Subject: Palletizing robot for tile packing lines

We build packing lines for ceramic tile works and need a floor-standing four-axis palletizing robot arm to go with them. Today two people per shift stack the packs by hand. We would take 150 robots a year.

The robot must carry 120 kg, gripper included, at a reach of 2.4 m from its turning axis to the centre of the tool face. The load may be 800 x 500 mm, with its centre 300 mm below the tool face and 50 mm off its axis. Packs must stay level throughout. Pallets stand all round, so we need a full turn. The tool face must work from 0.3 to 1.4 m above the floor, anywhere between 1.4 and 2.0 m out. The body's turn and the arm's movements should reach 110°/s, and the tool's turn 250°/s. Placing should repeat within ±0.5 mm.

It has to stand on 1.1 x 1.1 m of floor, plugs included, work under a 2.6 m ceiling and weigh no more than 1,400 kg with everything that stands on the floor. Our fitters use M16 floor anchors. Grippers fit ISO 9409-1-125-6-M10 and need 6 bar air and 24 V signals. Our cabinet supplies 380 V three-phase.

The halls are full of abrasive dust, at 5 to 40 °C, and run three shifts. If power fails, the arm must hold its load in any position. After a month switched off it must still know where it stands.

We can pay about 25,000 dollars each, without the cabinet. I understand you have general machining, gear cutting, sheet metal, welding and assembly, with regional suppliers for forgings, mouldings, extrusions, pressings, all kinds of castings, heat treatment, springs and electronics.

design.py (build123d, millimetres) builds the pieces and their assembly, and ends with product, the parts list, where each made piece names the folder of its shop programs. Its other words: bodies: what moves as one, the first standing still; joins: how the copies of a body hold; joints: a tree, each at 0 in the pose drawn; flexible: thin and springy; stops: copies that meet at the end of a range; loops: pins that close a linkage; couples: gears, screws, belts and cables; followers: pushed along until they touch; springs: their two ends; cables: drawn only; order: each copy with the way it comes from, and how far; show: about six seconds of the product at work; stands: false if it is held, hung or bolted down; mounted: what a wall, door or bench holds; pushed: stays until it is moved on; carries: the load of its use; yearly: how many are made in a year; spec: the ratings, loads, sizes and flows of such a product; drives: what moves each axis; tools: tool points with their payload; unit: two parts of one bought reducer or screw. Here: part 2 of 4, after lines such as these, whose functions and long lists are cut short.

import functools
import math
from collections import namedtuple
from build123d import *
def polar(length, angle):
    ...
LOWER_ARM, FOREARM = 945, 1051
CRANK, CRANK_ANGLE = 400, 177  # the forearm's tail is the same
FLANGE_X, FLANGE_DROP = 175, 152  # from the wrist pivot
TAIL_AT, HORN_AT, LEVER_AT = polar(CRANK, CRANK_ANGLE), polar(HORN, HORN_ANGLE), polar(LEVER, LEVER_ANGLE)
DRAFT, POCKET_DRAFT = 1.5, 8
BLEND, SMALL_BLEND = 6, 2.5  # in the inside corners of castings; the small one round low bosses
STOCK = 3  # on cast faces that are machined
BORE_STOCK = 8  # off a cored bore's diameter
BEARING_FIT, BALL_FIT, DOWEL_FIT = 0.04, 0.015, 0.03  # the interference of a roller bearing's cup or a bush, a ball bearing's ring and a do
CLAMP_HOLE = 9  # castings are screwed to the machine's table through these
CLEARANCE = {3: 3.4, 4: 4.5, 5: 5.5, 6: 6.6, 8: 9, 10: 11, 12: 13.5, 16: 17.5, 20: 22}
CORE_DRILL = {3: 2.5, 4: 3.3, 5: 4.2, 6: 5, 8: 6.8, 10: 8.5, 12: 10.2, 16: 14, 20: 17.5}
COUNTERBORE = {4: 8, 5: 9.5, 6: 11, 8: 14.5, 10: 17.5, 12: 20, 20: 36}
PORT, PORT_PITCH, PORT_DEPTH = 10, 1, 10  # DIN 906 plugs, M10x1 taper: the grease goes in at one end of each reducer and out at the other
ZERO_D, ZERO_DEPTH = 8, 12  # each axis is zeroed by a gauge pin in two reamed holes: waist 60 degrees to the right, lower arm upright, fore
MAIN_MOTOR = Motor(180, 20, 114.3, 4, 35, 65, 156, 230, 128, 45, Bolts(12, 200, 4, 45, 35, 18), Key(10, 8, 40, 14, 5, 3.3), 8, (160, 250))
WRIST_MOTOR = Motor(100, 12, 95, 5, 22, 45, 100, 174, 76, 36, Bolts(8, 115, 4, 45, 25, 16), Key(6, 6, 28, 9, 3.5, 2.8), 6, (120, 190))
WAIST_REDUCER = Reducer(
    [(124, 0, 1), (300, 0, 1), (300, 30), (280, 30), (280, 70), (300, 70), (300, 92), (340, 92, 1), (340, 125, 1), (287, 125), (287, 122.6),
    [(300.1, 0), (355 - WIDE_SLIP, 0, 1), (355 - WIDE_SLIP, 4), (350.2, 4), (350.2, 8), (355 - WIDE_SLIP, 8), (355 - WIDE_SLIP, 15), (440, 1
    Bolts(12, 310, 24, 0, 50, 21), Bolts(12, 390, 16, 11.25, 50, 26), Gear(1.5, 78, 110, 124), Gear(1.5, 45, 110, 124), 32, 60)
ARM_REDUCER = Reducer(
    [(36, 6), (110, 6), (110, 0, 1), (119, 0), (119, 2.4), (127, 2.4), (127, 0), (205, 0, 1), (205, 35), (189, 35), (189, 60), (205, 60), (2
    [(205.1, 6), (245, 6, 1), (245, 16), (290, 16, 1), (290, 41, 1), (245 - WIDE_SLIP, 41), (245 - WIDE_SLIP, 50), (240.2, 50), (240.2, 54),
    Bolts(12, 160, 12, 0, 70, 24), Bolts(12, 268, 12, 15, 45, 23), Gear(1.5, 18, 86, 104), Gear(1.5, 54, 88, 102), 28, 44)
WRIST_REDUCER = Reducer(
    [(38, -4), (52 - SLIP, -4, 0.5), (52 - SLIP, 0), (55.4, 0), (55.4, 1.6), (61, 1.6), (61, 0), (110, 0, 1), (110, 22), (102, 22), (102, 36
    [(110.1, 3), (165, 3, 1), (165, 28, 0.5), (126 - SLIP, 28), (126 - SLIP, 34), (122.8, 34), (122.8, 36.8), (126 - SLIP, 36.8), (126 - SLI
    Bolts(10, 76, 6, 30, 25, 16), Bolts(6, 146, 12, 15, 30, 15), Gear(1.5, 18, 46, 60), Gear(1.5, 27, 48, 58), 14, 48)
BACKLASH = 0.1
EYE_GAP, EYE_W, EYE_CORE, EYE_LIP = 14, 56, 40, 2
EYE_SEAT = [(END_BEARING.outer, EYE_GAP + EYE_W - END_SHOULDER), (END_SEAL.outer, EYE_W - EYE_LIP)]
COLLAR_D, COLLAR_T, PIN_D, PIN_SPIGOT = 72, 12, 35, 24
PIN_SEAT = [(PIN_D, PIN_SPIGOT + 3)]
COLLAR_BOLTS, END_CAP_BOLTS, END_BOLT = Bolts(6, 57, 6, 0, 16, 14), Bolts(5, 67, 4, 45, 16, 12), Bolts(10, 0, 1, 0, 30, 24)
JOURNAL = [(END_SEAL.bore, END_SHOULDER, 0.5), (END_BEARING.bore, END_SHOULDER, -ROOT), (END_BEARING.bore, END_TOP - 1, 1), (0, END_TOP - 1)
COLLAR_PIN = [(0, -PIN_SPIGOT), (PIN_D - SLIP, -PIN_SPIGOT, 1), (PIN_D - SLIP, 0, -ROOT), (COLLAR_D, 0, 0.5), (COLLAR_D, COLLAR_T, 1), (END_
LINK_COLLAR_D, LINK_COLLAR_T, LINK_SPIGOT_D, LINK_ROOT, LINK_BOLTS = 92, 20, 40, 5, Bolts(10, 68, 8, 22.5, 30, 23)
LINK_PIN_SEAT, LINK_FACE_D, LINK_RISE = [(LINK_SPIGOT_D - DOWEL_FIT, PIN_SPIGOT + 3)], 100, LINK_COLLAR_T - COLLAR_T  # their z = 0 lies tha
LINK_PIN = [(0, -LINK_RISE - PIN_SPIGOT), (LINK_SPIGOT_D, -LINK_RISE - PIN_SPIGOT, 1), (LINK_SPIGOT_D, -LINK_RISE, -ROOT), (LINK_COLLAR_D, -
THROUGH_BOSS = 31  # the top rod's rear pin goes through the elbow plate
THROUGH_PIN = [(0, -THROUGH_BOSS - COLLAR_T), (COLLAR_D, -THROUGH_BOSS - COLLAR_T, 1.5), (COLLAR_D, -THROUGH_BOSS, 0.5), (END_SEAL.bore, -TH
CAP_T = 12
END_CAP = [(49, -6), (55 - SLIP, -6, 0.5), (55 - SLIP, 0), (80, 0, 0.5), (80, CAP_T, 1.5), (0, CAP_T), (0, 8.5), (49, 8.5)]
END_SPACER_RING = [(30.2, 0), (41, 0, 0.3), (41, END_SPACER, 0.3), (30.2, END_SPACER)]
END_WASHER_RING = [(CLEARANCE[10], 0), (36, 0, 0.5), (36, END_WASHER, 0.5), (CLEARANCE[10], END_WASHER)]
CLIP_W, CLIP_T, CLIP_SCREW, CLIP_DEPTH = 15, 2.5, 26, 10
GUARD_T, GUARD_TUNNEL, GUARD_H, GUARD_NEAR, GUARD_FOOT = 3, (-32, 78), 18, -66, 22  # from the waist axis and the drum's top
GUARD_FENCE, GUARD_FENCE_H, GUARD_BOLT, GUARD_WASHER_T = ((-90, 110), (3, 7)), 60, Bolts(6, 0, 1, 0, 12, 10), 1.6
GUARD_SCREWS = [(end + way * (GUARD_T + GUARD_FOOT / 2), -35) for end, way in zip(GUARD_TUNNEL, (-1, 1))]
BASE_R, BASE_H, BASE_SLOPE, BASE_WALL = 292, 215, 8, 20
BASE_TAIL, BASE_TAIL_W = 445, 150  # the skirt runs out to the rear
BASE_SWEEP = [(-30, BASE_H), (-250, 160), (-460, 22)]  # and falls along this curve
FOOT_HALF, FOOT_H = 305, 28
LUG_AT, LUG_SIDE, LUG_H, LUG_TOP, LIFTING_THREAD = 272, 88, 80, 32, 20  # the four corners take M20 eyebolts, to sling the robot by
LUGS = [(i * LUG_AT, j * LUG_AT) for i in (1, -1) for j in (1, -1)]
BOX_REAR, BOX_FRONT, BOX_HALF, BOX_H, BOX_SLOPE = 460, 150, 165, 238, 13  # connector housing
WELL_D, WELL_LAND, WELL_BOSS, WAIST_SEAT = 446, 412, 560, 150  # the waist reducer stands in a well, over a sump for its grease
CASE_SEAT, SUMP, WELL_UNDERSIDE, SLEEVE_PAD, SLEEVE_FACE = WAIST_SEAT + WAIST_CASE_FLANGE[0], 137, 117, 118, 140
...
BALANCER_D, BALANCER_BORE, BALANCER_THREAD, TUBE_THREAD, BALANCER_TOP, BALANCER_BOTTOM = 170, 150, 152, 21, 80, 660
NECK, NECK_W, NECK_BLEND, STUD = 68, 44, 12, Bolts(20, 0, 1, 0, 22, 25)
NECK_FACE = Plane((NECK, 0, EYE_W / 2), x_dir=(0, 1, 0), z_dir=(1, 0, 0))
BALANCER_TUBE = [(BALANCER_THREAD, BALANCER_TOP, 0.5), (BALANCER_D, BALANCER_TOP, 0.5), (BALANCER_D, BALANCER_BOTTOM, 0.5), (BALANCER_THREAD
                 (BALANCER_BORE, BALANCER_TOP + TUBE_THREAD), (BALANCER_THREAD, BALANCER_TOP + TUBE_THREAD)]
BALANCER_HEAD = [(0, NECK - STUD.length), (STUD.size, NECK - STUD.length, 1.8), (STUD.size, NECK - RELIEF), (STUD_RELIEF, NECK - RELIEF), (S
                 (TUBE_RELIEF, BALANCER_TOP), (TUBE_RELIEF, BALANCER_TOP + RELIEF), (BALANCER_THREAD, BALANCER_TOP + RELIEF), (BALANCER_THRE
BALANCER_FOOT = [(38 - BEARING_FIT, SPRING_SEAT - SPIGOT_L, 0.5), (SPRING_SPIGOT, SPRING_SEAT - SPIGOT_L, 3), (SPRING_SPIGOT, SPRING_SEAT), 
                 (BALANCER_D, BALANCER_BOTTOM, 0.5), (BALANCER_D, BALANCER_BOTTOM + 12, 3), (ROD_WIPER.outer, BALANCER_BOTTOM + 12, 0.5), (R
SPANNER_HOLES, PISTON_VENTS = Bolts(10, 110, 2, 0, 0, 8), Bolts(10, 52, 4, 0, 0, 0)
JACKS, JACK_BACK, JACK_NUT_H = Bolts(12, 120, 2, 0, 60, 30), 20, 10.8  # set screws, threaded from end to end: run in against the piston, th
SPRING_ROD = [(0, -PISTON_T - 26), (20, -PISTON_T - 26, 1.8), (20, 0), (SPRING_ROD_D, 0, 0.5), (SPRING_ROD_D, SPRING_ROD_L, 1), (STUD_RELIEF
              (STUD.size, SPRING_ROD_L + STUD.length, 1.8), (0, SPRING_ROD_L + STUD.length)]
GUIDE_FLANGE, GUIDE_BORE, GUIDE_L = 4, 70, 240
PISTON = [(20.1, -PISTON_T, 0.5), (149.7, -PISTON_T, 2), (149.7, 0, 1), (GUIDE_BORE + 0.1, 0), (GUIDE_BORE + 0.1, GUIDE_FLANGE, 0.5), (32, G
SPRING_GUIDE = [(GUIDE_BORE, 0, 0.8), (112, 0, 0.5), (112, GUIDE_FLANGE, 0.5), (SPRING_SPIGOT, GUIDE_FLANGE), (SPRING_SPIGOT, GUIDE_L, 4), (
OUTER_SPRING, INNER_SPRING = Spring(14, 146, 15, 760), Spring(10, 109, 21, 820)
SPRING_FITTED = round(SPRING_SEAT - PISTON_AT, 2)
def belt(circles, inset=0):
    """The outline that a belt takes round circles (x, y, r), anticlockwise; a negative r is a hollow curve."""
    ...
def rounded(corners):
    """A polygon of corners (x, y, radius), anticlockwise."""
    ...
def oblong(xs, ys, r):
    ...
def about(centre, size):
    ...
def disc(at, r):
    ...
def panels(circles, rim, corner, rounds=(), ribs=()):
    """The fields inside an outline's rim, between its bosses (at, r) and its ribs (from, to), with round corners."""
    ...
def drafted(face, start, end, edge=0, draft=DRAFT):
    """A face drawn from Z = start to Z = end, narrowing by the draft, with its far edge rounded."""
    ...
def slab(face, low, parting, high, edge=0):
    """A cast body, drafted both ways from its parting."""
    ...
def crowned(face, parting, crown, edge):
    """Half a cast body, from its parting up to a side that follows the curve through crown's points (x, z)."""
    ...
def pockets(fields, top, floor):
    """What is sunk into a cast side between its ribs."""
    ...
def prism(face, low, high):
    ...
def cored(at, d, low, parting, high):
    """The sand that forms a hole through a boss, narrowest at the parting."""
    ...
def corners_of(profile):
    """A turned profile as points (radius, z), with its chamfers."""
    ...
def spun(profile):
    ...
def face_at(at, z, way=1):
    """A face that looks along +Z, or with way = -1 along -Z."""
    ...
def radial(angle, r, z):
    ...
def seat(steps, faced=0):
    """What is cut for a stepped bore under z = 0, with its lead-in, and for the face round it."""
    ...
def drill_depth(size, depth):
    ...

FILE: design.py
def drilled(d, depth):
    return spun([(0, 0), (d, 0), (d, -depth), (0, -depth - 0.3 * d)])


def tap_hole(size, depth):
    core, bottom = CORE_DRILL[size], drill_depth(size, depth)
    return spun([(0, 0), (size, 0), (size, -depth), (core, -depth), (core, -bottom), (0, -bottom - 0.3 * core)])


def screw_hole(size, through, sunk=0):
    top = [(0, 0), (COUNTERBORE[size], 0), (COUNTERBORE[size], -sunk), (CLEARANCE[size], -sunk)] if sunk else [(0, 0), (CLEARANCE[size], 0)]
    return spun([*top, (CLEARANCE[size], -through), (0, -through)])


def grease_port(depth):
    return spun([(0, 0), (PORT, 0), (PORT, -PORT_DEPTH), (PORT - PORT_PITCH, -PORT_DEPTH), (PORT - PORT_PITCH, -depth), (0, -depth)])


def sink(size):
    """The depth of a counterbore that hides a cap screw's head."""
    return size + 0.5


def places(bolts):
    return [polar(bolts.circle / 2, bolts.start + 360 * k / bolts.count) for k in range(bolts.count)]


def tap_circle(bolts):
    return [tap_hole(bolts.size, bolts.depth).translate((*at, 0)) for at in places(bolts)]


def screw_circle(bolts, through, sunk=0):
    return [screw_hole(bolts.size, through, sunk).translate((*at, 0)) for at in places(bolts)]


def clamp_holes(points):
    return [prism(disc(at, CLAMP_HOLE / 2), -300, 300) for at in points]


def toothed(gear, shift=0):
    """A spur gear's body with involute teeth of 20 degrees, one of them on +X."""
    pitch_r, angle = gear.module * gear.teeth / 2, math.radians(20)
    base, root, tip = pitch_r * math.cos(angle), pitch_r - 1.25 * gear.module, pitch_r + gear.module
    involute = lambda r: math.tan(a := math.acos(min(1, base / r))) - a
    half = lambda r: math.degrees((math.pi * gear.module / 2 - BACKLASH) / (2 * pitch_r) + involute(pitch_r) - involute(r))
    foot, edges = max(base, root), []
    for k in range(gear.teeth):
        middle, step = 360 * k / gear.teeth, 360 / gear.teeth
        radii = [foot + (tip - foot) * t for t in (0, 0.1, 0.3, 0.6, 1)]
        edges += [Edge.make_spline([Vector(*polar(r, middle + way * half(r))) for r in radii]) for way in (-1, 1)]
        edges += [Edge.make_line(polar(root, middle + way * half(foot)), polar(foot, middle + way * half(foot))) for way in (-1, 1) if foot > root]
        edges.append(Edge.make_three_point_arc(*[polar(tip, middle + way * half(tip)) for way in (-1, 0, 1)]))
        edges.append(Edge.make_three_point_arc(*[polar(root, middle + a) for a in (half(foot), step / 2, step - half(foot))]))
    return prism(Face(Wire.combine(edges)[0]), gear.start + shift, gear.end + shift)


def tooth_gaps(gear, shift=0):
    return prism(disc((0, 0), gear.module * (gear.teeth / 2 + 2)), gear.start + shift, gear.end + shift).cut(toothed(gear, shift))


# ---- Castings as they leave the sand, and as they are machined

def arm_back(angle, along, z):
    """The lower arm's back, at an angle on its hollow curve and a way on along the tangent there."""
    x, y, r = ARM_OUTLINE[-1]
    lean = math.tan(math.radians(DRAFT))
    at = Vector(x, y, z) + Vector(*polar(r - (ARM_PARTING - z) * lean, 90 + angle)) + Vector(*polar(along, angle))
    return Plane(at, x_dir=(*polar(lean, 90 + angle), 1), z_dir=(*polar(1, 90 + angle), -lean))


def cheek_back(down, z, tilt):
    """The far cheek's back, a way down the straight under its ring, and turned by a tilt."""
    x, y, r = FAR_CHEEK[6]
    angle, lean = math.degrees(math.atan2(y, x) - math.acos((CHEEK_R - r) / math.hypot(x, y))), math.tan(math.radians(DRAFT))
    at = Vector(*polar(CHEEK_R + (z + CHEEK_IN) * lean, angle), z) + Vector(*polar(down, angle + 90))
    return Plane(Plane(at, x_dir=(*polar(-lean, angle), -1), z_dir=(*polar(1, angle), -lean)).location * Rot(0, 0, tilt))


# The conduit runs along a clip's Y, and the clip's screw stands on +X
CLIP_SEATS = {"turret": [cheek_back(*TURRET_CLIP)],
              "lower arm": [arm_back(*at) for at in ARM_BACK_CLIPS],
              "forearm": [Plane(at, x_dir=(0, -1, 0), z_dir=(0, 0, -1)) for at in FOREARM_CLIPS],
              "wrist": [Plane(WRIST_CLIP, x_dir=(0, -1, 0), z_dir=(0, 0, -1))]}


def clip_pad(face):
    return face * drafted(oblong((-16, CLIP_SCREW + 12), about(0, CLIP_W + 7), 6), -16, 0, 0, 3)


def clip_holes(body):
    return [face * tap_hole(6, CLIP_DEPTH).translate((CLIP_SCREW, 0, 0)) for face in CLIP_SEATS[body]]


def buffer_holes(faces):
    return [face * tap_hole(BUFFER_BOLT.size, BUFFER_BOLT.depth).translate((*at, 0)) for face in faces for at in BUFFER_SCREWS]


def base_body(wall=0):
    """Skirt and connector housing; with a wall, the room inside them."""
    plan = [(0, 0, BASE_R), (60 - BASE_TAIL, BASE_TAIL_W - 60, 60), (60 - BASE_TAIL, 60 - BASE_TAIL_W, 60)]
    box = [(x, y, 84) for x, y in [(-BOX_FRONT - 84, BOX_HALF - 84), (84 - BOX_REAR, BOX_HALF - 84), (84 - BOX_REAR, 84 - BOX_HALF), (-BOX_FRONT - 84, 84 - BOX_HALF)]]
    sweep_points = [(x + wall * (BASE_H - z) / BASE_H, z - wall) for x, z in BASE_SWEEP]
    with BuildPart() as body:
        add(drafted(belt(plan, wall), 0, BASE_H - wall, 0, BASE_SLOPE))
        with BuildSketch(Plane.XZ.offset(-BASE_R)):
            with BuildLine():
                Spline(*sweep_points, tangents=[(-1, 0), (-1, -1)])
                Polyline(sweep_points[-1], (sweep_points[-1][0], BOX_H), (sweep_points[0][0], BOX_H), sweep_points[0])
            make_face()
        extrude(amount=2 * BASE_R, mode=Mode.SUBTRACT)
        if not wall:
            fillet(body.edges().filter_by(lambda edge: edge.bounding_box().min.Z > 20 and abs((edge @ 0.5).X - BASE_SWEEP[0][0]) > 1), 14)
        add(drafted(belt(box, wall), 0, BOX_H + STOCK - wall, 10, BOX_SLOPE))
        if not wall:
            fillet(body.edges(Select.NEW).filter_by(lambda edge: edge.bounding_box().max.Z > 1), BLEND)
    return body.part


def base_bosses(less=0):
    """What the room in the base keeps clear of: the reducer's well, the stop's bay and its pin's socket."""
    bay = oblong((less - STOP_BAY_REAR - BASE_WALL, 0), about(0, 2 * BOX_HALF), 12)
    return [drafted(face, BOX_H + 7, bottom + less, 12) for face, bottom in [(disc((0, 0), WELL_BOSS / 2 - less), WELL_UNDERSIDE), (bay, STOP_BAY_FLOOR - BASE_WALL), (disc(STOP_PIN_AT, STOP_PIN_BOSS + 3 - less), STOP_PIN_SEAT - 12)]]


@functools.cache
def base_casting():
    foot = [(FOOT_HALF, FOOT_HALF), (-FOOT_HALF, FOOT_HALF), (-BOX_REAR - 12, BOX_HALF), (-BOX_REAR - 12, -BOX_HALF), (-FOOT_HALF, -FOOT_HALF), (FOOT_HALF, -FOOT_HALF)]
    with BuildPart() as room:
        add(base_body(BASE_WALL))
        add(base_bosses(), mode=Mode.SUBTRACT)
        fillet(room.edges(Select.NEW), SMALL_BLEND)
    with BuildPart() as base:
        add(base_body())
        add(drafted(rounded([(x, y, 30) for x, y in foot]), 0, FOOT_H, 6))
        fillet(base.edges(Select.NEW).filter_by_position(Axis.Z, 10, BOX_H), BLEND)
        add([drafted(oblong(about(x, LUG_SIDE), about(y, LUG_SIDE), 14), 0, LUG_H, 6, 3) for x, y in LUGS])
        add(ZERO_POST_FACE * drafted(disc((0, 0), ZERO_POST_BOSS[0]), -ZERO_POST_SEAT, 0, 2))
        add(drafted(oblong((-STOP_BAY_REAR - 1, 0), about(0, STOP_BAY_W + 2), 20), BOX_H + STOCK + 1, STOP_BAY_FLOOR, 3), mode=Mode.SUBTRACT)
        add(drafted(disc((0, 0), WELL_D / 2 + 1.5), BOX_H + STOCK + 1, CASE_SEAT - 2, 3), mode=Mode.SUBTRACT)
        add(drafted(disc((0, 0), WELL_LAND / 2), CASE_SEAT - 10, CASE_SEAT + STOCK, 2))
        add(drafted(disc((0, 0), (WAIST_PILOT_SEAT[0][0] - BORE_STOCK) / 2), CASE_SEAT + STOCK + 1, SUMP, 4), mode=Mode.SUBTRACT)
        add(drafted(disc((0, 0), SLEEVE_PAD / 2), SUMP - 5, SLEEVE_FACE + STOCK, 2))
        add(room.part, mode=Mode.SUBTRACT)
        add([drafted(oblong(about(x, LUG_SIDE - 40), about(y, LUG_SIDE - 40), 12), 0, LUG_H - LUG_TOP, 6, 3) for x, y in LUGS], mode=Mode.SUBTRACT)
        add(prism(disc((0, 0), (SLEEVE_PILOT[0][0] - BORE_STOCK) / 2), 0, BOX_H), mode=Mode.SUBTRACT)
        add(prism(disc(STOP_PIN_AT, (STOP_PIN_D - BORE_STOCK) / 2), 0, BOX_H), mode=Mode.SUBTRACT)
        add(HATCH * prism(oblong(*[about(0, size) for size in HATCH_WINDOW], 8), -BASE_WALL - 4, STOCK + 1), mode=Mode.SUBTRACT)
        add(PANEL * prism(oblong(about(0, PANEL_WINDOW), about(0, PANEL_WINDOW), 16), -BASE_WALL - 4, 1), mode=Mode.SUBTRACT)
        extrude(base.faces().sort_by(Axis.Z)[0], STOCK)
    return base.part


def make_base():
    with BuildPart() as base:
        add(base_casting())
        split(bisect_by=Plane.XY)
        split(bisect_by=Plane.XY.offset(BOX_H), keep=Keep.BOTTOM)
        with Locations((0, 0, CASE_SEAT)):
            add([seat(WAIST_PILOT_SEAT, WELL_LAND + 4), *tap_circle(WAIST_REDUCER.case_bolts)], mode=Mode.SUBTRACT)
        with Locations((0, 0, SLEEVE_FACE)):
            add([seat(SLEEVE_PILOT, SLEEVE_PAD + 4), *tap_circle(SLEEVE_BOLTS)], mode=Mode.SUBTRACT)
        add([prism(disc(at, CLAMP_HOLE / 2), 0, CASE_SEAT) for at in places(WELL_DRAINS)], mode=Mode.SUBTRACT)
        add(radial(*SUMP_DRAIN) * grease_port(SUMP_DRAIN_L), mode=Mode.SUBTRACT)
        add([prism(disc(at, LIFTING_THREAD / 2), LUG_H - LUG_TOP - 1, LUG_H) for at in LUGS], mode=Mode.SUBTRACT)
        with Locations(*[(x, y, FOOT_H) for x, y in ANCHORS]):
            add(screw_hole(20, FOOT_H, ANCHOR_SPOT), mode=Mode.SUBTRACT)
        add([prism(disc(at, DOWEL_D / 2 + 0.01), 0, FOOT_H) for at in BASE_DOWELS], mode=Mode.SUBTRACT)
        add([face_at(STOP_PIN_AT, STOP_BAY_FLOOR) * seat(STOP_PIN_BORE), ZERO_POST_FACE * drilled(ZERO_POST_D - DOWEL_FIT, ZERO_POST_SEAT)], mode=Mode.SUBTRACT)
        add(STOP_PIN_SCREW_FACE.offset(4) * tap_hole(STOP_PIN_SCREW.size, STOP_PIN_SCREW.depth), mode=Mode.SUBTRACT)
        with Locations(HATCH), Locations(*HATCH_SCREWS):
            add(tap_hole(HATCH_BOLT.size, BASE_WALL), mode=Mode.SUBTRACT)
        with Locations(PANEL), Locations(*PANEL_SCREWS):
            Cylinder(3, 2 * BASE_WALL + 12, mode=Mode.SUBTRACT)
    return base.part


UNDER_DECK = ON_DECK.rotated((180, 0, 0))
WAIST_MOTOR_FACE = Plane(ON_DECK.location * Pos(*WAIST_MOTOR_AT, WAIST_MOTOR_H) * Rot(0, 0, WAIST_MOTOR_ANGLE))
DRUM_PORT = Plane(ON_DECK.location * face_at(DRUM_FILL, DRUM_H).location)
STOP_FACES = [flank.shift_origin(flank.origin + Vector(0, 0, z)) for flank in SADDLE for z in STOP_Z]
DOG_SEAT, DRUM_TOP = DOG_PLANE.offset(DOG_FORK[1]), ON_DECK.offset(DRUM_H)


def dog_slot():
    """Its ends lie along the dog that is swung either way."""
    flank = lambda below: below * math.tan(math.radians(DOG_SWING)) + DOG_W / 2 / math.cos(math.radians(DOG_SWING))
    half = [(flank(DOG_L - 20), 20 - DOG_L, 3), (flank(6), -6, 3), (flank(6), DOG_W / 2 + 6, 3)]
    top, foot, stock = DOG_PAD
    pad = spun([(0, DOG_GAP / 2 - stock), (top, DOG_GAP / 2 - stock), (foot, DOG_SLOT / 2 + 1), (0, DOG_SLOT / 2 + 1)])
    return DOG_PLANE * prism(rounded([*half, *[(-x, y, r) for x, y, r in half[::-1]]]), *about(0, DOG_SLOT)).cut(pad, pad.mirror(Plane.XY))


def saddle_blend():
    """The saddle's flared end, as far as it stands on the far cheek."""
    with BuildPart() as blend:
        add(prism(disc(polar(STOP_R, sum(STOP_ANGLES) / 2), 70), -CHEEK_IN - 2, -CHEEK_IN))
        add(prism(rounded(TROUGH[2:6]), -CHEEK_IN - 1, 2 * SADDLE_BLEND - CHEEK_IN))
        fillet(blend.edges(Select.NEW), SADDLE_BLEND)
        add(prism(belt(FAR_CHEEK, 1), -CHEEK_IN - 1, 0), mode=Mode.INTERSECT)
    return blend.part


@functools.cache
def turret_casting():
    cheeks = [(1, NEAR_CHEEK, HORN_AT, [], NEAR_RIBS, NEAR_WINDOW), (-1, FAR_CHEEK, SPRING_AT, [FAR_ROOT], [], FAR_WINDOW)]
    motor_pad = Pos(WAIST_MOTOR_AT) * Rot(0, 0, WAIST_MOTOR_ANGLE)
    with BuildPart() as turret:
        for way, outline, pivot, solid, ribs, window in cheeks:
            add(drafted(belt(outline), way * CHEEK_IN, way * CHEEK_RIM, 6))
            add(pockets(panels(outline, 15, 10, [((0, 0), CHEEK_R - 8), (pivot, BOSS_R + 2), *solid], ribs), way * (CHEEK_RIM + 1), way * CHEEK_WEB), mode=Mode.SUBTRACT)
            add([drafted(disc(at, r), way * CHEEK_WEB, way * (CHEEK_OUT + STOCK), 2) for at, r in [((0, 0), CHEEK_R - 12), (pivot, BOSS_R - 6)]])
            fillet(turret.edges(Select.NEW), SMALL_BLEND)
            add(drafted(disc((0, 0), (ADAPTER_HUB - BORE_STOCK) / 2), way * (CHEEK_OUT + 4), way * (CHEEK_IN - 1)), mode=Mode.SUBTRACT)
            add(drafted(oblong(about(window[0], WINDOW_SIZE[0]), about(window[1], WINDOW_SIZE[1]), 18), way * CHEEK_RIM, way * (CHEEK_IN - 1)), mode=Mode.SUBTRACT)
        split(bisect_by=Plane.XZ.offset(-CHEEK_TOP))
        add([prism(rounded(TROUGH), -CHEEK_IN - 2, CHEEK_IN + 2), saddle_blend()])
        add(DOG_PLANE * prism(oblong(about(0, DOG_FORK_W), (-50, DOG_W / 2 + 2), 14), *DOG_FORK))
        add([prism(oblong(xs, ys, 8), *zs) for xs, ys, zs in TURRET_LUGS])
        add([dog_slot(), DOG_SEAT * prism(oblong(about(0, DOG_FORK_W + 4), about(0, DOG_FORK_W), 14), 0, DOG_SHOULDER)], mode=Mode.SUBTRACT)
        add([drafted(disc(at, TURRET_FOOT_D / 2), 2 - CHEEK_WEB, -CHEEK_OUT - STOCK) for at in TURRET_FEET])
        with Locations(ON_DECK):
            add(spun([(0, -STOCK), (DRUM_D, -STOCK, 2), (DRUM_D, DRUM_RIM), (DRUM_TOP_D, DRUM_H), (0, DRUM_H)]))
            add(prism(disc(WAIST_MOTOR_AT, WAIST_COLUMN / 2), 5, WAIST_MOTOR_H))
            add(motor_pad * prism(oblong(about(0, MAIN_MOTOR.flange), about(0, MAIN_MOTOR.flange), 20), WAIST_MOTOR_H - WAIST_MOTOR_PAD, WAIST_MOTOR_H + STOCK))
            fillet(turret.edges(Select.NEW), BLEND)
            add([spun(GEAR_ROOM), prism(disc(WAIST_MOTOR_AT, PINION_ROOM / 2), 11.5, WAIST_MOTOR_H + 4)], mode=Mode.SUBTRACT)
    return turret.part


def cheek_dowel(way):
    """Where the adapter's dowel stands, on that cheek's outer face."""
    x, y = ADAPTER_DOWELS[0]
    return -way * x, way * y

def make_turret():
    with BuildPart() as turret:
        add(turret_casting())
        for way, pivot in [(1, HORN_AT), (-1, SPRING_AT)]:
            with Locations(face_at((0, 0), way * CHEEK_OUT, way)):
                add([seat(ADAPTER_SEAT, 2 * CHEEK_R - 16), *tap_circle(ADAPTER_BOLTS), drilled(PIN_DOWEL - DOWEL_FIT, DOWEL_DEPTH).translate((*cheek_dowel(way), 0))], mode=Mode.SUBTRACT)
            with Locations(face_at(pivot, way * CHEEK_OUT, way)):
                add([seat(PIN_SEAT, 2 * BOSS_R), *tap_circle(COLLAR_BOLTS)], mode=Mode.SUBTRACT)
        with Locations(UNDER_DECK):
            add([seat(WAIST_CARRIER_SEAT, DRUM_D + 6), seat(SLEEVE_SEAT).translate((0, 0, -GEAR_ROOM_H))], mode=Mode.SUBTRACT)
        with Locations(DRUM_TOP), Locations(*GUARD_SCREWS):
            add(tap_hole(GUARD_BOLT.size, GUARD_BOLT.depth), mode=Mode.SUBTRACT)
        with Locations(DRUM_TOP), Locations(*DRUM_SCREWS):
            add(screw_hole(WAIST_REDUCER.carrier_bolts.size, DRUM_H, DRUM_H - DRUM_SCREW_SEAT), mode=Mode.SUBTRACT)
        with Locations(WAIST_MOTOR_FACE):
            add([seat(WAIST_MOTOR_SEAT), prism(oblong(about(0, MAIN_MOTOR.flange + 4), about(0, MAIN_MOTOR.flange + 4), 10), 0, STOCK + 1), *tap_circle(MAIN_MOTOR.bolts)], mode=Mode.SUBTRACT)
        add([DOG_PLANE * prism(disc((0, 0), DOG_PAD[1] / 2), *about(0, DOG_GAP)), DOG_SEAT * drilled(DOG_PIVOT, DOG_SHOULDER + 2)], mode=Mode.SUBTRACT)
        add([DRUM_PORT * grease_port(DRUM_FILL_L), *[face * tap_hole(bolt.size, bolt.depth) for face, bolt in [(TURRET_EYE, TURRET_EYE_BOLT), (DOG_SEAT, DOG_BOLT)]]], mode=Mode.SUBTRACT)
        add([prism(disc(at, ZERO_D / 2), way * (CHEEK_IN - 1), way * CHEEK_OUT) for at, way in zip(CHEEK_ZEROS, (1, -1))], mode=Mode.SUBTRACT)
        add(ON_DECK * prism(disc(WAIST_ZERO_AT, ZERO_D / 2), 0, DRUM_RIM), mode=Mode.SUBTRACT)
        add([*clamp_holes(TURRET_SIDE_HOLES), *clip_holes("turret"), *buffer_holes(STOP_FACES)], mode=Mode.SUBTRACT)
        with Locations(*[Plane((x, -235, z), z_dir=(0, 1, 0)) for x, z in TURRET_FLOOR_HOLES]):
            Cylinder(CLAMP_HOLE / 2, 100, mode=Mode.SUBTRACT)
    return turret.part


ARM_FILL, CRANK_FILL = radial(ARM_PORT, HUB_R - 0.8, -HUB_PORT_Z), radial(CRANK_PORT, HUB_R - 0.8, HUB_PORT_Z)


def stop_lugs(angles, low, parting, high):
    """The two lugs of a hub; the face that meets the buffer lies at each angle."""
    return [slab(oblong((HUB_R - 16, STOP_LUG_R), ys, 4), low, parting, high, 3).rotate(Axis.Z, angle) for angle, ys in zip(angles, [(-STOP_LUG_W, 0), (0, STOP_LUG_W)])]


@functools.cache
def lower_arm_body(wall=0):
    """The arm's box section; with a wall, the room inside it."""
    outline = belt(ARM_OUTLINE, wall)
    return crowned(outline, ARM_PARTING, [(x, z - wall) for x, z in ARM_CROWN], ARM_EDGE - wall / 2).fuse(drafted(outline, ARM_PARTING, wall - ARM_HALF, ARM_EDGE - wall / 2))


def arm_hub_wall(wall):
    """What the room in the arm keeps clear of: the hub, and the notches for crank and turret."""
    crank, turret, hub = 2 * (ARM_NOTCH_R + wall), 2 * (HUB_R + 9 + wall), 2 * (HUB_R - ARM_WALL + wall)
    return spun([(0, -ARM_HALF), (turret, -ARM_HALF), (turret, 2 + wall - HUB_FACE, 4), (hub, 2 + wall - HUB_FACE, 4), (hub, -6 - wall, 4), (crank, -6 - wall, 4), (crank + 6, ARM_HALF), (0, ARM_HALF)])


@functools.cache
def lower_arm_casting():
    elbow, crotch = (LOWER_ARM, 0), LOWER_ARM - FORK_DEPTH
    with BuildPart() as room:
        add(lower_arm_body(ARM_WALL))
        add(Plane.XZ * prism(oblong(ARM_ROOM, (-ARM_HALF - 20, ARM_HALF + 20), 10), -200, 200), mode=Mode.INTERSECT)
        add([arm_hub_wall(ARM_WALL), *[cored(at, ARM_NECK_PAD_D, -ARM_HALF, ARM_PARTING, ARM_HALF) for at in ARM_NECK_PADS]], mode=Mode.SUBTRACT)
    with BuildPart() as arm:
        add(lower_arm_body())
        add(room.part, mode=Mode.SUBTRACT)
        add(Plane.XZ * prism(oblong((crotch, LOWER_ARM + 150), (-FORK_IN, FORK_IN), 36), -200, 200), mode=Mode.SUBTRACT)
        add([prism(oblong((crotch - 30, crotch + 20), (-62, 90), 12), -52, 52), FOLD_STOPS[1] * prism(oblong(about(0, 102), (-30, 30), 6), 0, 60)], mode=Mode.SUBTRACT)
        add([face * prism(oblong(about(0, FOLD_BOSS[0]), about(0, FOLD_BOSS[1]), 6), -FOLD_BOSS[2], 0) for face in FOLD_STOPS])
        add(Plane.XZ * prism(oblong(*ARM_WINDOW, 26), -90, 10), mode=Mode.SUBTRACT)
        for way in (1, -1):
            add([drafted(disc(elbow, FORK_BOSS_R), way * (FORK_IN + 4), way * FORK_BOSS_IN, 4), drafted(disc(elbow, FORK_BOSS_R - 1), way * (FORK_IN + 4), way * (FORK_OUT + STOCK), 2)])
            fillet(arm.edges(Select.NEW), SMALL_BLEND)
        add(prism(disc(elbow, (ELBOW_SEAL.bore - BORE_STOCK) / 2), -FORK_OUT - 5, FORK_OUT + 5), mode=Mode.SUBTRACT)
        add([drafted(disc((0, 0), ARM_NOTCH_R + 2), ARM_HALF - 40, -6, ARM_NOTCH_BLENDS[0]), drafted(disc((0, 0), HUB_R + 9), -ARM_HALF - 1, 2 - HUB_FACE, ARM_NOTCH_BLENDS[1])], mode=Mode.SUBTRACT)
        add(slab(disc((0, 0), HUB_R), -HUB_FACE - STOCK, ARM_PARTING, -5, 2))
        add(stop_lugs(ARM_LUGS, -STOP_LUG_OUT, ARM_PARTING, -8))
        add([drafted(disc((0, 0), HUB_CORE / 2), -HUB_FACE - 4, -HUB_FLOOR, 6), drafted(disc((0, 0), HUB_CORE / 2), -4, 20 - HUB_FLOOR, 6)], mode=Mode.SUBTRACT)
        add(drafted(disc((0, 0), SUPPORT_BOSS_R), -HUB_FLOOR + 10, 0, 2))
        fillet(arm.edges(Select.NEW), BLEND)
        add(drafted(disc((0, 0), SUPPORT_CORE / 2), 1, SUPPORT_END + 2, 4), mode=Mode.SUBTRACT)
        add(NAME_PLATE_ON * drafted(Face(Wire.make_polygon(NAME_PLATE).offset_2d(3, Kind.INTERSECTION)), 12, 0, 0, POCKET_DRAFT), mode=Mode.SUBTRACT)
    return arm.part


def make_lower_arm():
    with BuildPart() as arm:
        add(lower_arm_casting())
        with Locations(face_at((0, 0), -HUB_FACE, -1)):
            add([seat(HUB_SEAT, 2 * HUB_R + 2), *tap_circle(ARM_REDUCER.case_bolts)], mode=Mode.SUBTRACT)
        with Locations((0, 0, -STOCK)):
            add(seat(SUPPORT_SEAT, SUPPORT_FACE_D), mode=Mode.SUBTRACT)
        with Locations(face_at((LOWER_ARM, 0), FORK_OUT), face_at((LOWER_ARM, 0), -FORK_OUT, -1)):
            add(seat(FORK_SEAT, 2 * FORK_BOSS_R + 4), mode=Mode.SUBTRACT)
        with Locations(face_at((LOWER_ARM, 0), -FORK_OUT, -1)):
            add(tap_circle(ELBOW_BOLTS), mode=Mode.SUBTRACT)
        add([ARM_FILL * grease_port(HUB_PORT_L), face_at(ARM_ZERO_AT, -ARM_HALF, -1) * drilled(ZERO_D, ARM_WALL + 2)], mode=Mode.SUBTRACT)
        add([*clamp_holes(ARM_HOLES), *clip_holes("lower arm"), *buffer_holes(FOLD_STOPS)], mode=Mode.SUBTRACT)
    return arm.part


def link_pin_cuts():
    return [seat(LINK_PIN_SEAT, LINK_FACE_D), *tap_circle(LINK_BOLTS)]


@functools.cache
def crank_casting():
    with BuildPart() as crank:
        add(slab(belt(CRANK_OUTLINE), CRANK_LOW, CRANK_PARTING, CRANK_HIGH, 5))
        add(pockets(panels(CRANK_OUTLINE, 17, 8, [((0, 0), HUB_R + 8), ((CRANK, 0), BOSS_R + 4)]), CRANK_HIGH + 1, CRANK_WEB), mode=Mode.SUBTRACT)
        add(drafted(disc((0, 0), HUB_R - 1), CRANK_PARTING + 1, HUB_FACE + STOCK, 2))
        fillet(crank.edges(Select.NEW), BLEND)
        add(drafted(disc((0, 0), CRANK_HOLLOW[0]), CRANK_LOW - 1, CRANK_HOLLOW[1], 6, POCKET_DRAFT), mode=Mode.SUBTRACT)
        add(drafted(disc((0, 0), 52), CRANK_PARTING, CRANK_PAD - STOCK, 2))
        fillet(crank.edges(Select.NEW), SMALL_BLEND)
        add(drafted(disc((CRANK, 0), LINK_FACE_D / 2 + 3), CRANK_HIGH + 1, LINK_SEAT + STOCK, 2, POCKET_DRAFT), mode=Mode.SUBTRACT)
        add(stop_lugs(CRANK_LUGS, CRANK_LOW + 8, CRANK_PARTING, STOP_LUG_OUT))
        add(drafted(disc((0, 0), HUB_CORE / 2), HUB_FACE + 4, HUB_FLOOR, 6), mode=Mode.SUBTRACT)
    return crank.part


def make_crank():
    with BuildPart() as crank:
        add(crank_casting())
        with Locations((0, 0, HUB_FACE)):
            add([seat(HUB_SEAT, 2 * HUB_R + 2), *tap_circle(ARM_REDUCER.case_bolts)], mode=Mode.SUBTRACT)
        with Locations((CRANK, 0, LINK_SEAT)):
            add(link_pin_cuts(), mode=Mode.SUBTRACT)
        with Locations(face_at((0, 0), CRANK_PAD, -1)):
            add([seat(SUPPORT_PILOT, 110), *tap_circle(SUPPORT_BOLTS)], mode=Mode.SUBTRACT)
        add([CRANK_FILL * grease_port(HUB_PORT_L), face_at(CRANK_ZERO_AT, STOP_LUG_OUT) * drilled(ZERO_D, ZERO_DEPTH)], mode=Mode.SUBTRACT)
        add(clamp_holes(CRANK_HOLES), mode=Mode.SUBTRACT)
    return crank.part


def eye_face(x, way=1):
    """The machined face of a rod's eye, which stands from Z = 0 to EYE_W."""
    return face_at((x, 0), EYE_W if way > 0 else 0, way)


def eye_casting(x, r, way=1):
    low, high = (0, EYE_W + STOCK) if way > 0 else (-STOCK, EYE_W)
    return slab(belt([(x - EYE_FLAT / 2, 0, r), (x + EYE_FLAT / 2, 0, r)]), low, EYE_W / 2, high, 2)


def eye_cuts():
    return [seat(EYE_SEAT, 2 * TOP_EYE_R + 16), *tap_circle(END_CAP_BOLTS)]


@functools.cache
def link_casting():
    arc = lambda depth, short: Face(Edge.make_circle(LINK_R, Plane((LOWER_ARM / 2, LINK_BOW - LINK_R, 0)), *about(90, 2 * math.degrees(math.asin(LOWER_ARM / 2 / LINK_R) - short / LINK_R))).offset_2d(depth / 2))
    low, high = about(EYE_W / 2, LINK_THICK)
    with BuildPart() as link:
        add(slab(arc(LINK_DEPTH, 0), low, EYE_W / 2, high, 5))
        for top, floor in [(high + 1, (EYE_W + LINK_WEB) / 2), (low - 1, (EYE_W - LINK_WEB) / 2)]:
            add(pockets([arc(LINK_DEPTH - 2 * LINK_RIM, 66)], top, floor), mode=Mode.SUBTRACT)
        for x in (0, LOWER_ARM):
            add(slab(disc((x, 0), EYE_R + 3), 0, EYE_W / 2, EYE_W + STOCK, 2))
            fillet(link.edges(Select.NEW), SMALL_BLEND)
            add(cored((x, 0), EYE_CORE, 0, EYE_W / 2, EYE_W + STOCK), mode=Mode.SUBTRACT)
    return link.part


def make_link():
    with BuildPart() as link:
        add(link_casting())
        with Locations(eye_face(0), eye_face(LOWER_ARM)):
            add(eye_cuts(), mode=Mode.SUBTRACT)
        add(clamp_holes(LINK_HOLES), mode=Mode.SUBTRACT)
    return link.part


@functools.cache
def rod_casting(length, eye_r, first_way):
    """A levelling rod, waisted in the middle; first_way is the side from which its first eye is machined."""
    hollow = length ** 2 / 8 / (ROD_END - ROD_WAIST) * 0.5
    outline = [(0, 0, ROD_END), (length / 2, -hollow - ROD_WAIST, -hollow), (length, 0, ROD_END), (length / 2, hollow + ROD_WAIST, -hollow)]
    with BuildPart() as rod:
        add(slab(belt(outline), (EYE_W - ROD_THICK) / 2, EYE_W / 2, (EYE_W + ROD_THICK) / 2, ROD_EDGE))
        for x, way in [(0, first_way), (length, 1)]:
            add(eye_casting(x, eye_r, way))
            fillet(rod.edges(Select.NEW), BLEND)
            add(cored((x, 0), EYE_CORE, -STOCK, EYE_W / 2, EYE_W + STOCK), mode=Mode.SUBTRACT)
    return rod.part


def make_rear_rod():
    with BuildPart() as rod:
        add(rod_casting(LOWER_ARM, EYE_R, 1))
        with Locations(eye_face(0), eye_face(LOWER_ARM)):
            add(eye_cuts(), mode=Mode.SUBTRACT)
    return rod.part


def make_top_rod():
    with BuildPart() as rod:
        add(rod_casting(FOREARM, TOP_EYE_R, -1))
        with Locations(eye_face(0, -1), eye_face(FOREARM)):
            add(eye_cuts(), mode=Mode.SUBTRACT)
    return rod.part


@functools.cache
def forearm_body(wall=0):
    """The arched box section; with a wall, the room inside it."""
    half = crowned(belt(FOREARM_OUTLINE, wall), 0, [(x, z - wall) for x, z in FOREARM_CROWN], FOREARM_EDGE - wall)
    return half.fuse(half.mirror(Plane.XY))


def forearm_windows():
    return [Plane.XZ * prism(oblong(xs, about(0, width), r), -ys[1], -ys[0]) for (xs, ys), width, r in [*[(window, FOREARM_WINDOW_W, 22) for window in FOREARM_WINDOWS], (MOTOR_BAY, MOTOR_BAY_W, 10)]]


FOREARM_BACK = Plane((0, FOREARM_PAD_TOP, 0), x_dir=(1, 0, 0), z_dir=(0, 1, 0))


def forearm_bosses(less=0):
    """What the room in the forearm keeps clear of: the elbow's hub, and the seat of the tail's pin."""
    return [prism(disc((0, 0), ELBOW_HUB_R - 6 - less), -100, 100), drafted(disc(TAIL_AT, TAIL_BOSS_R + 6 - less), 100, LINK_SEAT - PIN_SPIGOT - 13 + less, 4)]


@functools.cache
def forearm_casting():
    with BuildPart() as room:
        add(forearm_body(FOREARM_WALL))
        add(prism(oblong(FOREARM_ROOM, (-40, 260), 10), -100, 100), mode=Mode.INTERSECT)
        add(forearm_bosses(), mode=Mode.SUBTRACT)
    with BuildPart() as arm:
        add(forearm_body())
        for way in (1, -1):
            for face, floor, tilt in [(belt(FOREARM_PANEL), FOREARM_PANEL_FLOOR, 0), (Face(Edge.make_three_point_arc(*FLUTE).offset_2d(FLUTE_W / 2)), FLUTE_FLOOR, FLUTE_TILT)]:
                add(drafted(face, way * (floor + 12), way * floor, 2, POCKET_DRAFT).rotate(Axis.Y, way * tilt), mode=Mode.SUBTRACT)
            add(drafted(disc((FOREARM, 0), NOSE_RECESS[0]), way * (ELBOW_HUB - 4), way * NOSE_RECESS[1], 3, POCKET_DRAFT), mode=Mode.SUBTRACT)
        add([clip_pad(face) for face in CLIP_SEATS["forearm"]])
        add([FOREARM_BACK * prism(disc(at, FOREARM_PAD_D / 2), -20, 0) for at in FOREARM_PADS])
        add(slab(disc((0, 0), ELBOW_HUB_R), -ELBOW_HUB - STOCK, 0, ELBOW_HUB + STOCK, 2))
        fillet(arm.edges(Select.NEW), SMALL_BLEND)
        add([slab(disc((FOREARM, 0), WRIST_HUB_R), -WRIST_HUB - STOCK, 0, WRIST_HUB + STOCK, 2), slab(disc(TAIL_AT, TAIL_BOSS_R), -LINK_SEAT + STOCK, 0, LINK_SEAT + STOCK, 2)])
        add([room.part, *forearm_windows()], mode=Mode.SUBTRACT)
        add([cored((0, 0), ELBOW_WAIST, -ELBOW_HUB - STOCK, 0, ELBOW_HUB + STOCK), cored((FOREARM, 0), WRIST_WAIST, -WRIST_HUB - STOCK, 0, WRIST_HUB + STOCK)], mode=Mode.SUBTRACT)
    return arm.part


def make_forearm():
    with BuildPart() as arm:
        add(forearm_casting())
        for way in (1, -1):
            with Locations(face_at((0, 0), way * ELBOW_HUB, way)):
                add(seat(ELBOW_SEAT, 2 * ELBOW_HUB_R + 4), mode=Mode.SUBTRACT)
            with Locations(face_at((FOREARM, 0), way * WRIST_HUB, way)):
                add(seat(WRIST_HUB_SEAT, 2 * WRIST_HUB_R + 4), mode=Mode.SUBTRACT)
        with Locations((*TAIL_AT, LINK_SEAT)):
            add(link_pin_cuts(), mode=Mode.SUBTRACT)
        with Locations(FOREARM_BACK), Locations(*FOREARM_PADS):
            add(tap_hole(FOREARM_PAD_BOLT.size, FOREARM_PAD_BOLT.depth), mode=Mode.SUBTRACT)
        add([*clamp_holes(FOREARM_HOLES), *clip_holes("forearm")], mode=Mode.SUBTRACT)
    return arm.part


@functools.cache
def elbow_plate_casting():
    fields = panels(PLATE_OUTLINE, PLATE_RIM, 6, [((0, 0), 94), (HORN_AT, BOSS_R + 4), (LEVER_AT, BOSS_R + 4)], [((15, 80), (15, 130))])
    with BuildPart() as plate:
        add(slab(belt(PLATE_OUTLINE), PLATE_LOW, PLATE_PARTING, PLATE_HIGH, 4))
        add(pockets(fields, PLATE_HIGH + 1, PLATE_WEB), mode=Mode.SUBTRACT)
        add(drafted(belt([(*at, PLATE_SPINE_W / 2) for at in ((0, 0), HORN_AT)]), PLATE_LOW + 1, PLATE_LOW - PLATE_SPINE_H, 3))
        fillet(plate.edges(Select.NEW), BLEND)
        add(drafted(disc((0, 0), 66), PLATE_PARTING, PLATE_HUB_IN - STOCK, 2))
        fillet(plate.edges(Select.NEW), BLEND)
        add([drafted(disc((0, 0), 80), PLATE_PARTING, PLATE_HUB_OUT + STOCK, 2), *[drafted(disc(at, BOSS_R - 6), PLATE_PARTING, CHEEK_OUT + STOCK, 2) for at in (HORN_AT, LEVER_AT)]])
        fillet(plate.edges(Select.NEW), SMALL_BLEND)
        add(cored((0, 0), PLATE_CORE, PLATE_HUB_IN - STOCK, PLATE_PARTING, PLATE_HUB_OUT + STOCK), mode=Mode.SUBTRACT)
    return plate.part


def make_elbow_plate():
    with BuildPart() as plate:
        add(elbow_plate_casting())
        with Locations((0, 0, PLATE_HUB_OUT)):
            add([seat(PLATE_SEAT_OUT, 170), *tap_circle(HUB_CAP_BOLTS)], mode=Mode.SUBTRACT)
        with Locations(face_at((0, 0), PLATE_HUB_IN, -1)):
            add(seat(PLATE_SEAT_IN, 140), mode=Mode.SUBTRACT)
        for at, steps in [(HORN_AT, PIN_SEAT), (LEVER_AT, THROUGH_SEAT)]:
            with Locations((*at, CHEEK_OUT)):
                add([seat(steps, 2 * BOSS_R), *tap_circle(COLLAR_BOLTS)], mode=Mode.SUBTRACT)
        add(clamp_holes(PLATE_HOLES), mode=Mode.SUBTRACT)
    return plate.part


WRIST_UNDERSIDE = Plane((FLANGE_X, WRIST_SEAT, 0), x_dir=(1, 0, 0), z_dir=(0, -1, 0))
WRIST_PADS = [(about(x, 30), about(0, 120)) for x in (88, -88)]


@functools.cache
def wrist_housing_casting():
    with BuildPart() as housing:
        add([drafted(belt(WRIST_NEAR), WRIST_IN, WRIST_HALF - 2, 5), drafted(belt(WRIST_FAR), -WRIST_IN, 2 - WRIST_HALF, 5)])
        gusset = WRIST_GUSSET_PLANE * prism(rounded(WRIST_GUSSET), *about(0, WRIST_GUSSET_T))
        add([gusset, drafted(disc(LEVER_AT, 37), WRIST_IN + 2, 60, 3), drafted(disc(LEVER_AT, BOSS_R - 3), WRIST_IN + 2, WRIST_HALF + STOCK, 2)])
        fillet(housing.edges(Select.NEW).filter_by_position(Axis.Z, WRIST_IN - 0.1, WRIST_HALF), SMALL_BLEND)
        add([prism(rounded(rib), -WRIST_IN - 2, WRIST_IN + 2) for rib in (WRIST_FRONT, WRIST_RIB)])
        add([WRIST_UNDERSIDE * prism(oblong(xs, ys, 6), -6, STOCK) for xs, ys in WRIST_PADS])
        for way in (1, -1):
            add([drafted(disc((0, 0), 60), way * (WRIST_IN + 2), way * (WRIST_EAR_OUT + STOCK), 2), drafted(disc((0, 0), 48), way * (WRIST_IN + 2), way * WRIST_EAR_IN, 4)])
            fillet(housing.edges(Select.NEW), BLEND)
        add(pockets(panels(WRIST_NEAR, WRIST_RIM, 5, [((0, 0), 72), (LEVER_AT, 62)]), WRIST_HALF + 1, WRIST_FIELD), mode=Mode.SUBTRACT)
        add([drafted(rounded(WRIST_WINDOW), WRIST_HALF, WRIST_IN - 3), Plane.YZ * prism(oblong(*WRIST_OPENING, 14), WRIST_FRONT[-2][0] - 5, WRIST_FRONT[2][0] + 5)], mode=Mode.SUBTRACT)
        add(prism(disc((0, 0), (WRIST_SEAL.bore - BORE_STOCK) / 2), -WRIST_EAR_OUT - 5, WRIST_EAR_OUT + 5), mode=Mode.SUBTRACT)
    return housing.part

def make_wrist_housing():
    with BuildPart() as housing:
        add(wrist_housing_casting())
        with Locations(face_at((0, 0), WRIST_EAR_OUT), face_at((0, 0), -WRIST_EAR_OUT, -1)):
            add([seat(WRIST_EAR_SEAT, 126), *tap_circle(WRIST_EAR_BOLTS)], mode=Mode.SUBTRACT)
        with Locations((*LEVER_AT, WRIST_HALF)):
            add([seat(PIN_SEAT, 2 * BOSS_R), *tap_circle(COLLAR_BOLTS)], mode=Mode.SUBTRACT)
        add([*[prism(disc(at, AIR_D / 2 + 0.25), -WRIST_HALF, -WRIST_IN + 1) for at in (WRIST_AIR, WRIST_SOCKET)], *clip_holes("wrist")], mode=Mode.SUBTRACT)
        with Locations(WRIST_UNDERSIDE):
            add([prism(oblong(xs, ys, 5), 0, STOCK + 1) for xs, ys in WRIST_PADS], mode=Mode.SUBTRACT)
            with Locations(*WRIST_PLATE_SCREWS):
                add(tap_hole(WRIST_PLATE_BOLT.size, WRIST_PLATE_BOLT.depth), mode=Mode.SUBTRACT)
            with Locations(*WRIST_PLATE_DOWELS):
                add(drilled(PIN_DOWEL - DOWEL_FIT, DOWEL_DEPTH), mode=Mode.SUBTRACT)
    return housing.part


# ---- Turned pieces

def turned(profile):
    with BuildPart() as piece:
        with BuildSketch(Plane.XZ) as outline:
            Polygon(*corners_of(profile), align=None)
            for d, z, size in [corner for corner in profile if corner[2:] and corner[2] < 0]:
                fillet(outline.vertices().sort_by_distance((d / 2, z))[0], -size)
        revolve(axis=Axis.Z)
    return piece.part


def flanged(profile, face, bolts, through, sunk=True, end=None):
    """A turned piece with a circle of screw holes from a face; end is a face with a tapped hole in its middle, and that hole's screw."""
    with BuildPart() as piece:
        add(turned(profile))
        with Locations(face):
            add(screw_circle(bolts, through, sink(bolts.size) * sunk), mode=Mode.SUBTRACT)
        if end:
            with Locations(end[0]):
                add(tap_hole(end[1].size, end[1].depth), mode=Mode.SUBTRACT)
    return piece.part


def make_collar_pin():
    return flanged(COLLAR_PIN, face_at((0, 0), COLLAR_T), COLLAR_BOLTS, COLLAR_T, end=(face_at((0, 0), JOURNAL[-1][1]), END_BOLT))


def make_link_pin():
    return flanged(LINK_PIN, face_at((0, 0), COLLAR_T), LINK_BOLTS, LINK_COLLAR_T, end=(face_at((0, 0), JOURNAL[-1][1]), END_BOLT))


def make_stop_pin():
    return turned(STOP_PIN)


def make_zero_post():
    with BuildPart() as post:
        add(turned(ZERO_POST))
        with Locations(face_at((0, 0), ZERO_POST[-1][1])):
            add(drilled(ZERO_D, ZERO_DEPTH), mode=Mode.SUBTRACT)
    return post.part


def make_through_pin():
    return flanged(THROUGH_PIN, face_at((0, 0), -THROUGH_BOSS - COLLAR_T, -1), COLLAR_BOLTS, COLLAR_T, end=(face_at((0, 0), JOURNAL[-1][1]), END_BOLT))


def make_end_spacer():
    return turned(END_SPACER_RING)


def make_end_washer():
    return turned(END_WASHER_RING)


def make_end_cap():
    return flanged(END_CAP, face_at((0, 0), CAP_T), END_CAP_BOLTS, CAP_T)


def make_cable_sleeve():
    groove, z, width = CLIP_GROOVE
    with BuildPart() as sleeve:
        add(flanged(SLEEVE, face_at((0, 0), SLEEVE_FLANGE + SLEEVE_FLANGE_T), SLEEVE_BOLTS, SLEEVE_FLANGE_T, False))
        for d, start, end in [(groove, z, z + width), SLEEVE_GROOVE]:
            add(spun([(d, start), (CENTRE_BEARING.outer, start), (CENTRE_BEARING.outer, end), (d, end)]), mode=Mode.SUBTRACT)
    return sleeve.part


def make_sleeve_liner():
    return turned(LINER)


def make_centre_gear():
    with BuildPart() as gear:
        add(turned(CENTRE_GEAR))
        add([tooth_gaps(WAIST_REDUCER.pinion), tooth_gaps(CENTRE_WHEEL)], mode=Mode.SUBTRACT)
    return gear.part


def input_pinion(blank, gear, shift, motor):
    """The hub has a DIN 6885 keyway, which runs out in a groove."""
    with BuildPart() as pinion:
        add(turned(blank))
        add(tooth_gaps(gear, shift), mode=Mode.SUBTRACT)
        Box(motor.shaft / 2 + motor.key.hub_depth, motor.key.width, motor.shaft_l - 3, align=(Align.MIN, Align.CENTER, Align.MIN), mode=Mode.SUBTRACT)
    return pinion.part


def make_waist_pinion():
    return input_pinion(WAIST_PINION_BLANK, WAIST_PINION, 0, MAIN_MOTOR)


def make_arm_pinion():
    return input_pinion(ARM_PINION_BLANK, ARM_REDUCER.pinion, ADAPTER_L, MAIN_MOTOR)


def make_wrist_pinion():
    return input_pinion(WRIST_PINION_BLANK, WRIST_REDUCER.pinion, WRIST_PLATE[2], WRIST_MOTOR)


def make_motor_adapter():
    with BuildPart() as adapter:
        add(flanged(ADAPTER, face_at((0, 0), 0, -1), ADAPTER_BOLTS, ADAPTER_T))
        with Locations(face_at((0, 0), 0, -1)):
            add([*screw_circle(ARM_REDUCER.carrier_bolts, ADAPTER_L, CARRIER_SINK), *tap_circle(MAIN_MOTOR.bolts)], mode=Mode.SUBTRACT)
        add([drilled(d, DOWEL_DEPTH).translate((*at, z)) for at, z, d in zip(ADAPTER_DOWELS, (ADAPTER_T, ADAPTER_L), (PIN_DOWEL + 0.02, PIN_DOWEL - DOWEL_FIT))], mode=Mode.SUBTRACT)
        add(radial(*ADAPTER_DRAIN) * grease_port(ADAPTER_DRAIN_L), mode=Mode.SUBTRACT)
    return adapter.part


def make_support_shaft():
    return flanged(SUPPORT_SHAFT, face_at((0, 0), 0, -1), SUPPORT_BOLTS, CRANK_PAD)


def make_elbow_shaft():
    return flanged(ELBOW_SHAFT, face_at((0, 0), -FORK_OUT - ELBOW_FLANGE_T, -1), ELBOW_BOLTS, ELBOW_FLANGE_T, False, (face_at((0, 0), ELBOW_SHAFT[0][1], -1), END_BOLT))


def make_elbow_spacer():
    return turned(ELBOW_SPACER)


def make_elbow_sleeve():
    return turned(ELBOW_SLEEVE)


def make_plate_spacer():
    return turned(PLATE_SPACER)


def make_hub_cap():
    return flanged(HUB_CAP, face_at((0, 0), CAP_T), HUB_CAP_BOLTS, CAP_T)


def make_wrist_shaft():
    return flanged(WRIST_SHAFT, face_at((0, 0), WRIST_SHAFT[0][1], -1), WRIST_EAR_BOLTS, CAP_T, end=(face_at((0, 0), WRIST_SHAFT[-1][1]), WRIST_BOLT))


def make_wrist_spacer():
    return turned(WRIST_SPACER)


def make_wrist_sleeve():
    return turned(WRIST_SLEEVE)


def make_wrist_cap():
    return flanged(WRIST_CAP, face_at((0, 0), CAP_T), WRIST_EAR_BOLTS, CAP_T)


def make_tool_flange():
    with BuildPart() as flange:
        add(turned(TOOL_FLANGE))
        with Locations(face_at((0, 0), TOOL_FLANGE_H)):
            add(tap_circle(WRIST_REDUCER.case_bolts), mode=Mode.SUBTRACT)
        with Locations(face_at((0, 0), 0, -1)):
            add([*tap_circle(TOOL_BOLTS), drilled(*TOOL_DOWEL).translate((TOOL_BOLTS.circle / 2, 0, 0))], mode=Mode.SUBTRACT)
        add([TOOL_PORT * grease_port(TOOL_PORT_L), FLANGE_ZEROS[1] * drilled(ZERO_D, FLANGE_ZERO_DEPTH)], mode=Mode.SUBTRACT)
    return flange.part


def make_balancer_tube():
    return turned(BALANCER_TUBE)


def make_balancer_head():
    with BuildPart() as head:
        add(turned(BALANCER_HEAD))
        with Locations(face_at((0, 0), NECK, -1)), Locations(*places(JACKS)):
            Hole(JACKS.size / 2)
    return head.part


def make_balancer_foot():
    with BuildPart() as foot:
        add(turned(BALANCER_FOOT))
        with Locations(face_at((0, 0), BALANCER_BOTTOM + CAP_T)), Locations(*places(SPANNER_HOLES)):
            add(drilled(SPANNER_HOLES.size, SPANNER_HOLES.depth), mode=Mode.SUBTRACT)
    return foot.part


def make_spring_guide():
    return turned(SPRING_GUIDE)


def make_spring_rod():
    return turned(SPRING_ROD)


def make_piston():
    with BuildPart() as piston:
        add(turned(PISTON))
        with Locations(*places(PISTON_VENTS)):
            Hole(PISTON_VENTS.size / 2)
    return piston.part


def ring(bore, outer, length):
    return turned([(bore, 0), (outer, 0), (outer, length), (bore, length)])


def coil(spring, length):
    return ring(spring.outer - 2 * spring.wire, spring.outer, length)


def make_balancer_spring():
    return coil(OUTER_SPRING, SPRING_FITTED)


def make_inner_spring():
    return coil(INNER_SPRING, SPRING_FITTED - GUIDE_FLANGE)


# ---- Milled, sawn, laser-cut and printed pieces

def make_balancer_eye():
    with BuildPart() as eye:
        with BuildSketch() as outline:
            Circle(EYE_R)
            Rectangle(NECK, NECK_W, align=(Align.MIN, Align.CENTER))
            fillet(outline.vertices().filter_by(lambda corner: 0 < corner.X < EYE_R), NECK_BLEND)
        extrude(amount=EYE_W)
        with Locations(eye_face(0)):
            add(eye_cuts(), mode=Mode.SUBTRACT)
            Hole(EYE_CORE / 2)
        with Locations(NECK_FACE):
            add(tap_hole(STUD.size, STUD.depth), mode=Mode.SUBTRACT)
    return eye.part


def make_wrist_plate():
    length, width, thick = WRIST_PLATE
    with BuildPart() as plate:
        Box(length, width, thick, align=(Align.CENTER, Align.CENTER, Align.MAX))
        add([seat(WRIST_MOTOR_SEAT), *tap_circle(WRIST_MOTOR.bolts), *screw_circle(WRIST_REDUCER.carrier_bolts, thick, WRIST_CARRIER_SINK)], mode=Mode.SUBTRACT)
        with Locations(face_at((0, 0), -thick, -1)):
            add(seat(WRIST_CARRIER_SEAT), mode=Mode.SUBTRACT)
            with Locations(*WRIST_PLATE_SCREWS):
                add(screw_hole(10, thick, sink(10)), mode=Mode.SUBTRACT)
            with Locations(*WRIST_PLATE_DOWELS):
                Hole(4.01)
        add([WRIST_VENT * grease_port(WRIST_VENT_L), FLANGE_ZEROS[0] * drilled(ZERO_D, FLANGE_ZERO_DEPTH)], mode=Mode.SUBTRACT)
    return plate.part


def make_stop_dog(stock=0):
    with BuildPart() as dog:
        with BuildSketch(Plane.XY.offset(-stock)):
            add(belt([(0, 0, DOG_W / 2), (4 - DOG_W / 2, 4 - DOG_L, 4), (DOG_W / 2 - 4, 4 - DOG_L, 4)]))
            Circle(DOG_PIVOT / 2, mode=Mode.SUBTRACT)
        extrude(amount=DOG_T + 2 * stock)
    return dog.part


def make_harness_guard():
    (start, end), (fence_x, fence_y) = GUARD_TUNNEL, GUARD_FENCE
    with BuildPart() as guard:
        with BuildSketch(Plane.XZ.offset(-fence_y[1])):
            add(oblong(fence_x, (-GUARD_FENCE_H, GUARD_FENCE_H), 20))
        extrude(amount=fence_y[1] - fence_y[0])
        with BuildSketch(Plane.XZ.offset(-fence_y[1])):
            add(oblong((start - GUARD_T, end + GUARD_T), (-GUARD_H, GUARD_H), 4 + GUARD_T))
            with Locations(((start + end) / 2, 0)):
                Rectangle(end - start + 2 * (GUARD_T + GUARD_FOOT), 2 * GUARD_T)
        extrude(amount=fence_y[1] - GUARD_NEAR)
        with BuildSketch(Plane.XZ.offset(-fence_y[1])):
            add(oblong(GUARD_TUNNEL, (GUARD_T - GUARD_H, GUARD_H - GUARD_T), 4))
        extrude(amount=fence_y[1] - GUARD_NEAR, mode=Mode.SUBTRACT)
        fillet(guard.edges(Select.LAST).filter_by(lambda edge: edge.bounding_box().size.Y < 1), 1.2)
        split(bisect_by=Plane.XY)
        with Locations(*GUARD_SCREWS):
            Hole(CLEARANCE[GUARD_BOLT.size] / 2)
    return guard.part


def flat(outline, thickness):
    with BuildPart() as piece:
        extrude(outline, thickness)
    return piece.part


def make_name_plate():
    return flat(rounded([(x, y, 3) for x, y in NAME_PLATE]), NAME_PLATE_T)


def panel_outline(hole):
    with BuildSketch() as outline:
        RectangleRounded(PANEL_W, PANEL_H, 8)
        with Locations(*PANEL_SCREWS):
            Circle(hole / 2, mode=Mode.SUBTRACT)
    return outline.sketch


def make_connector_plate():
    with BuildPart() as plate:
        with BuildSketch():
            add(panel_outline(CLEARANCE[6]))
            with Locations(*TIE_BAR_POSTS):
                Circle(CLEARANCE[4] / 2, mode=Mode.SUBTRACT)
            with Locations(*INLETS):
                RectangleRounded(*INLET_CUT, 2, mode=Mode.SUBTRACT)
                with Locations(*INLET_SCREWS):
                    Circle(2, mode=Mode.SUBTRACT)
            with Locations(AIR_AT):
                Circle(AIR_D / 2 + 0.25, mode=Mode.SUBTRACT)
            with Locations(EARTH_AT):
                Circle(3, mode=Mode.SUBTRACT)
        extrude(amount=PANEL_T)
    return plate.part


def make_panel_gasket():
    with BuildPart() as gasket:
        with BuildSketch():
            add(panel_outline(PANEL_SPACER_D - SPACER_GRIP))
            RectangleRounded(PANEL_WINDOW, PANEL_WINDOW, 16, mode=Mode.SUBTRACT)
        extrude(amount=GASKET_T)
    return gasket.part
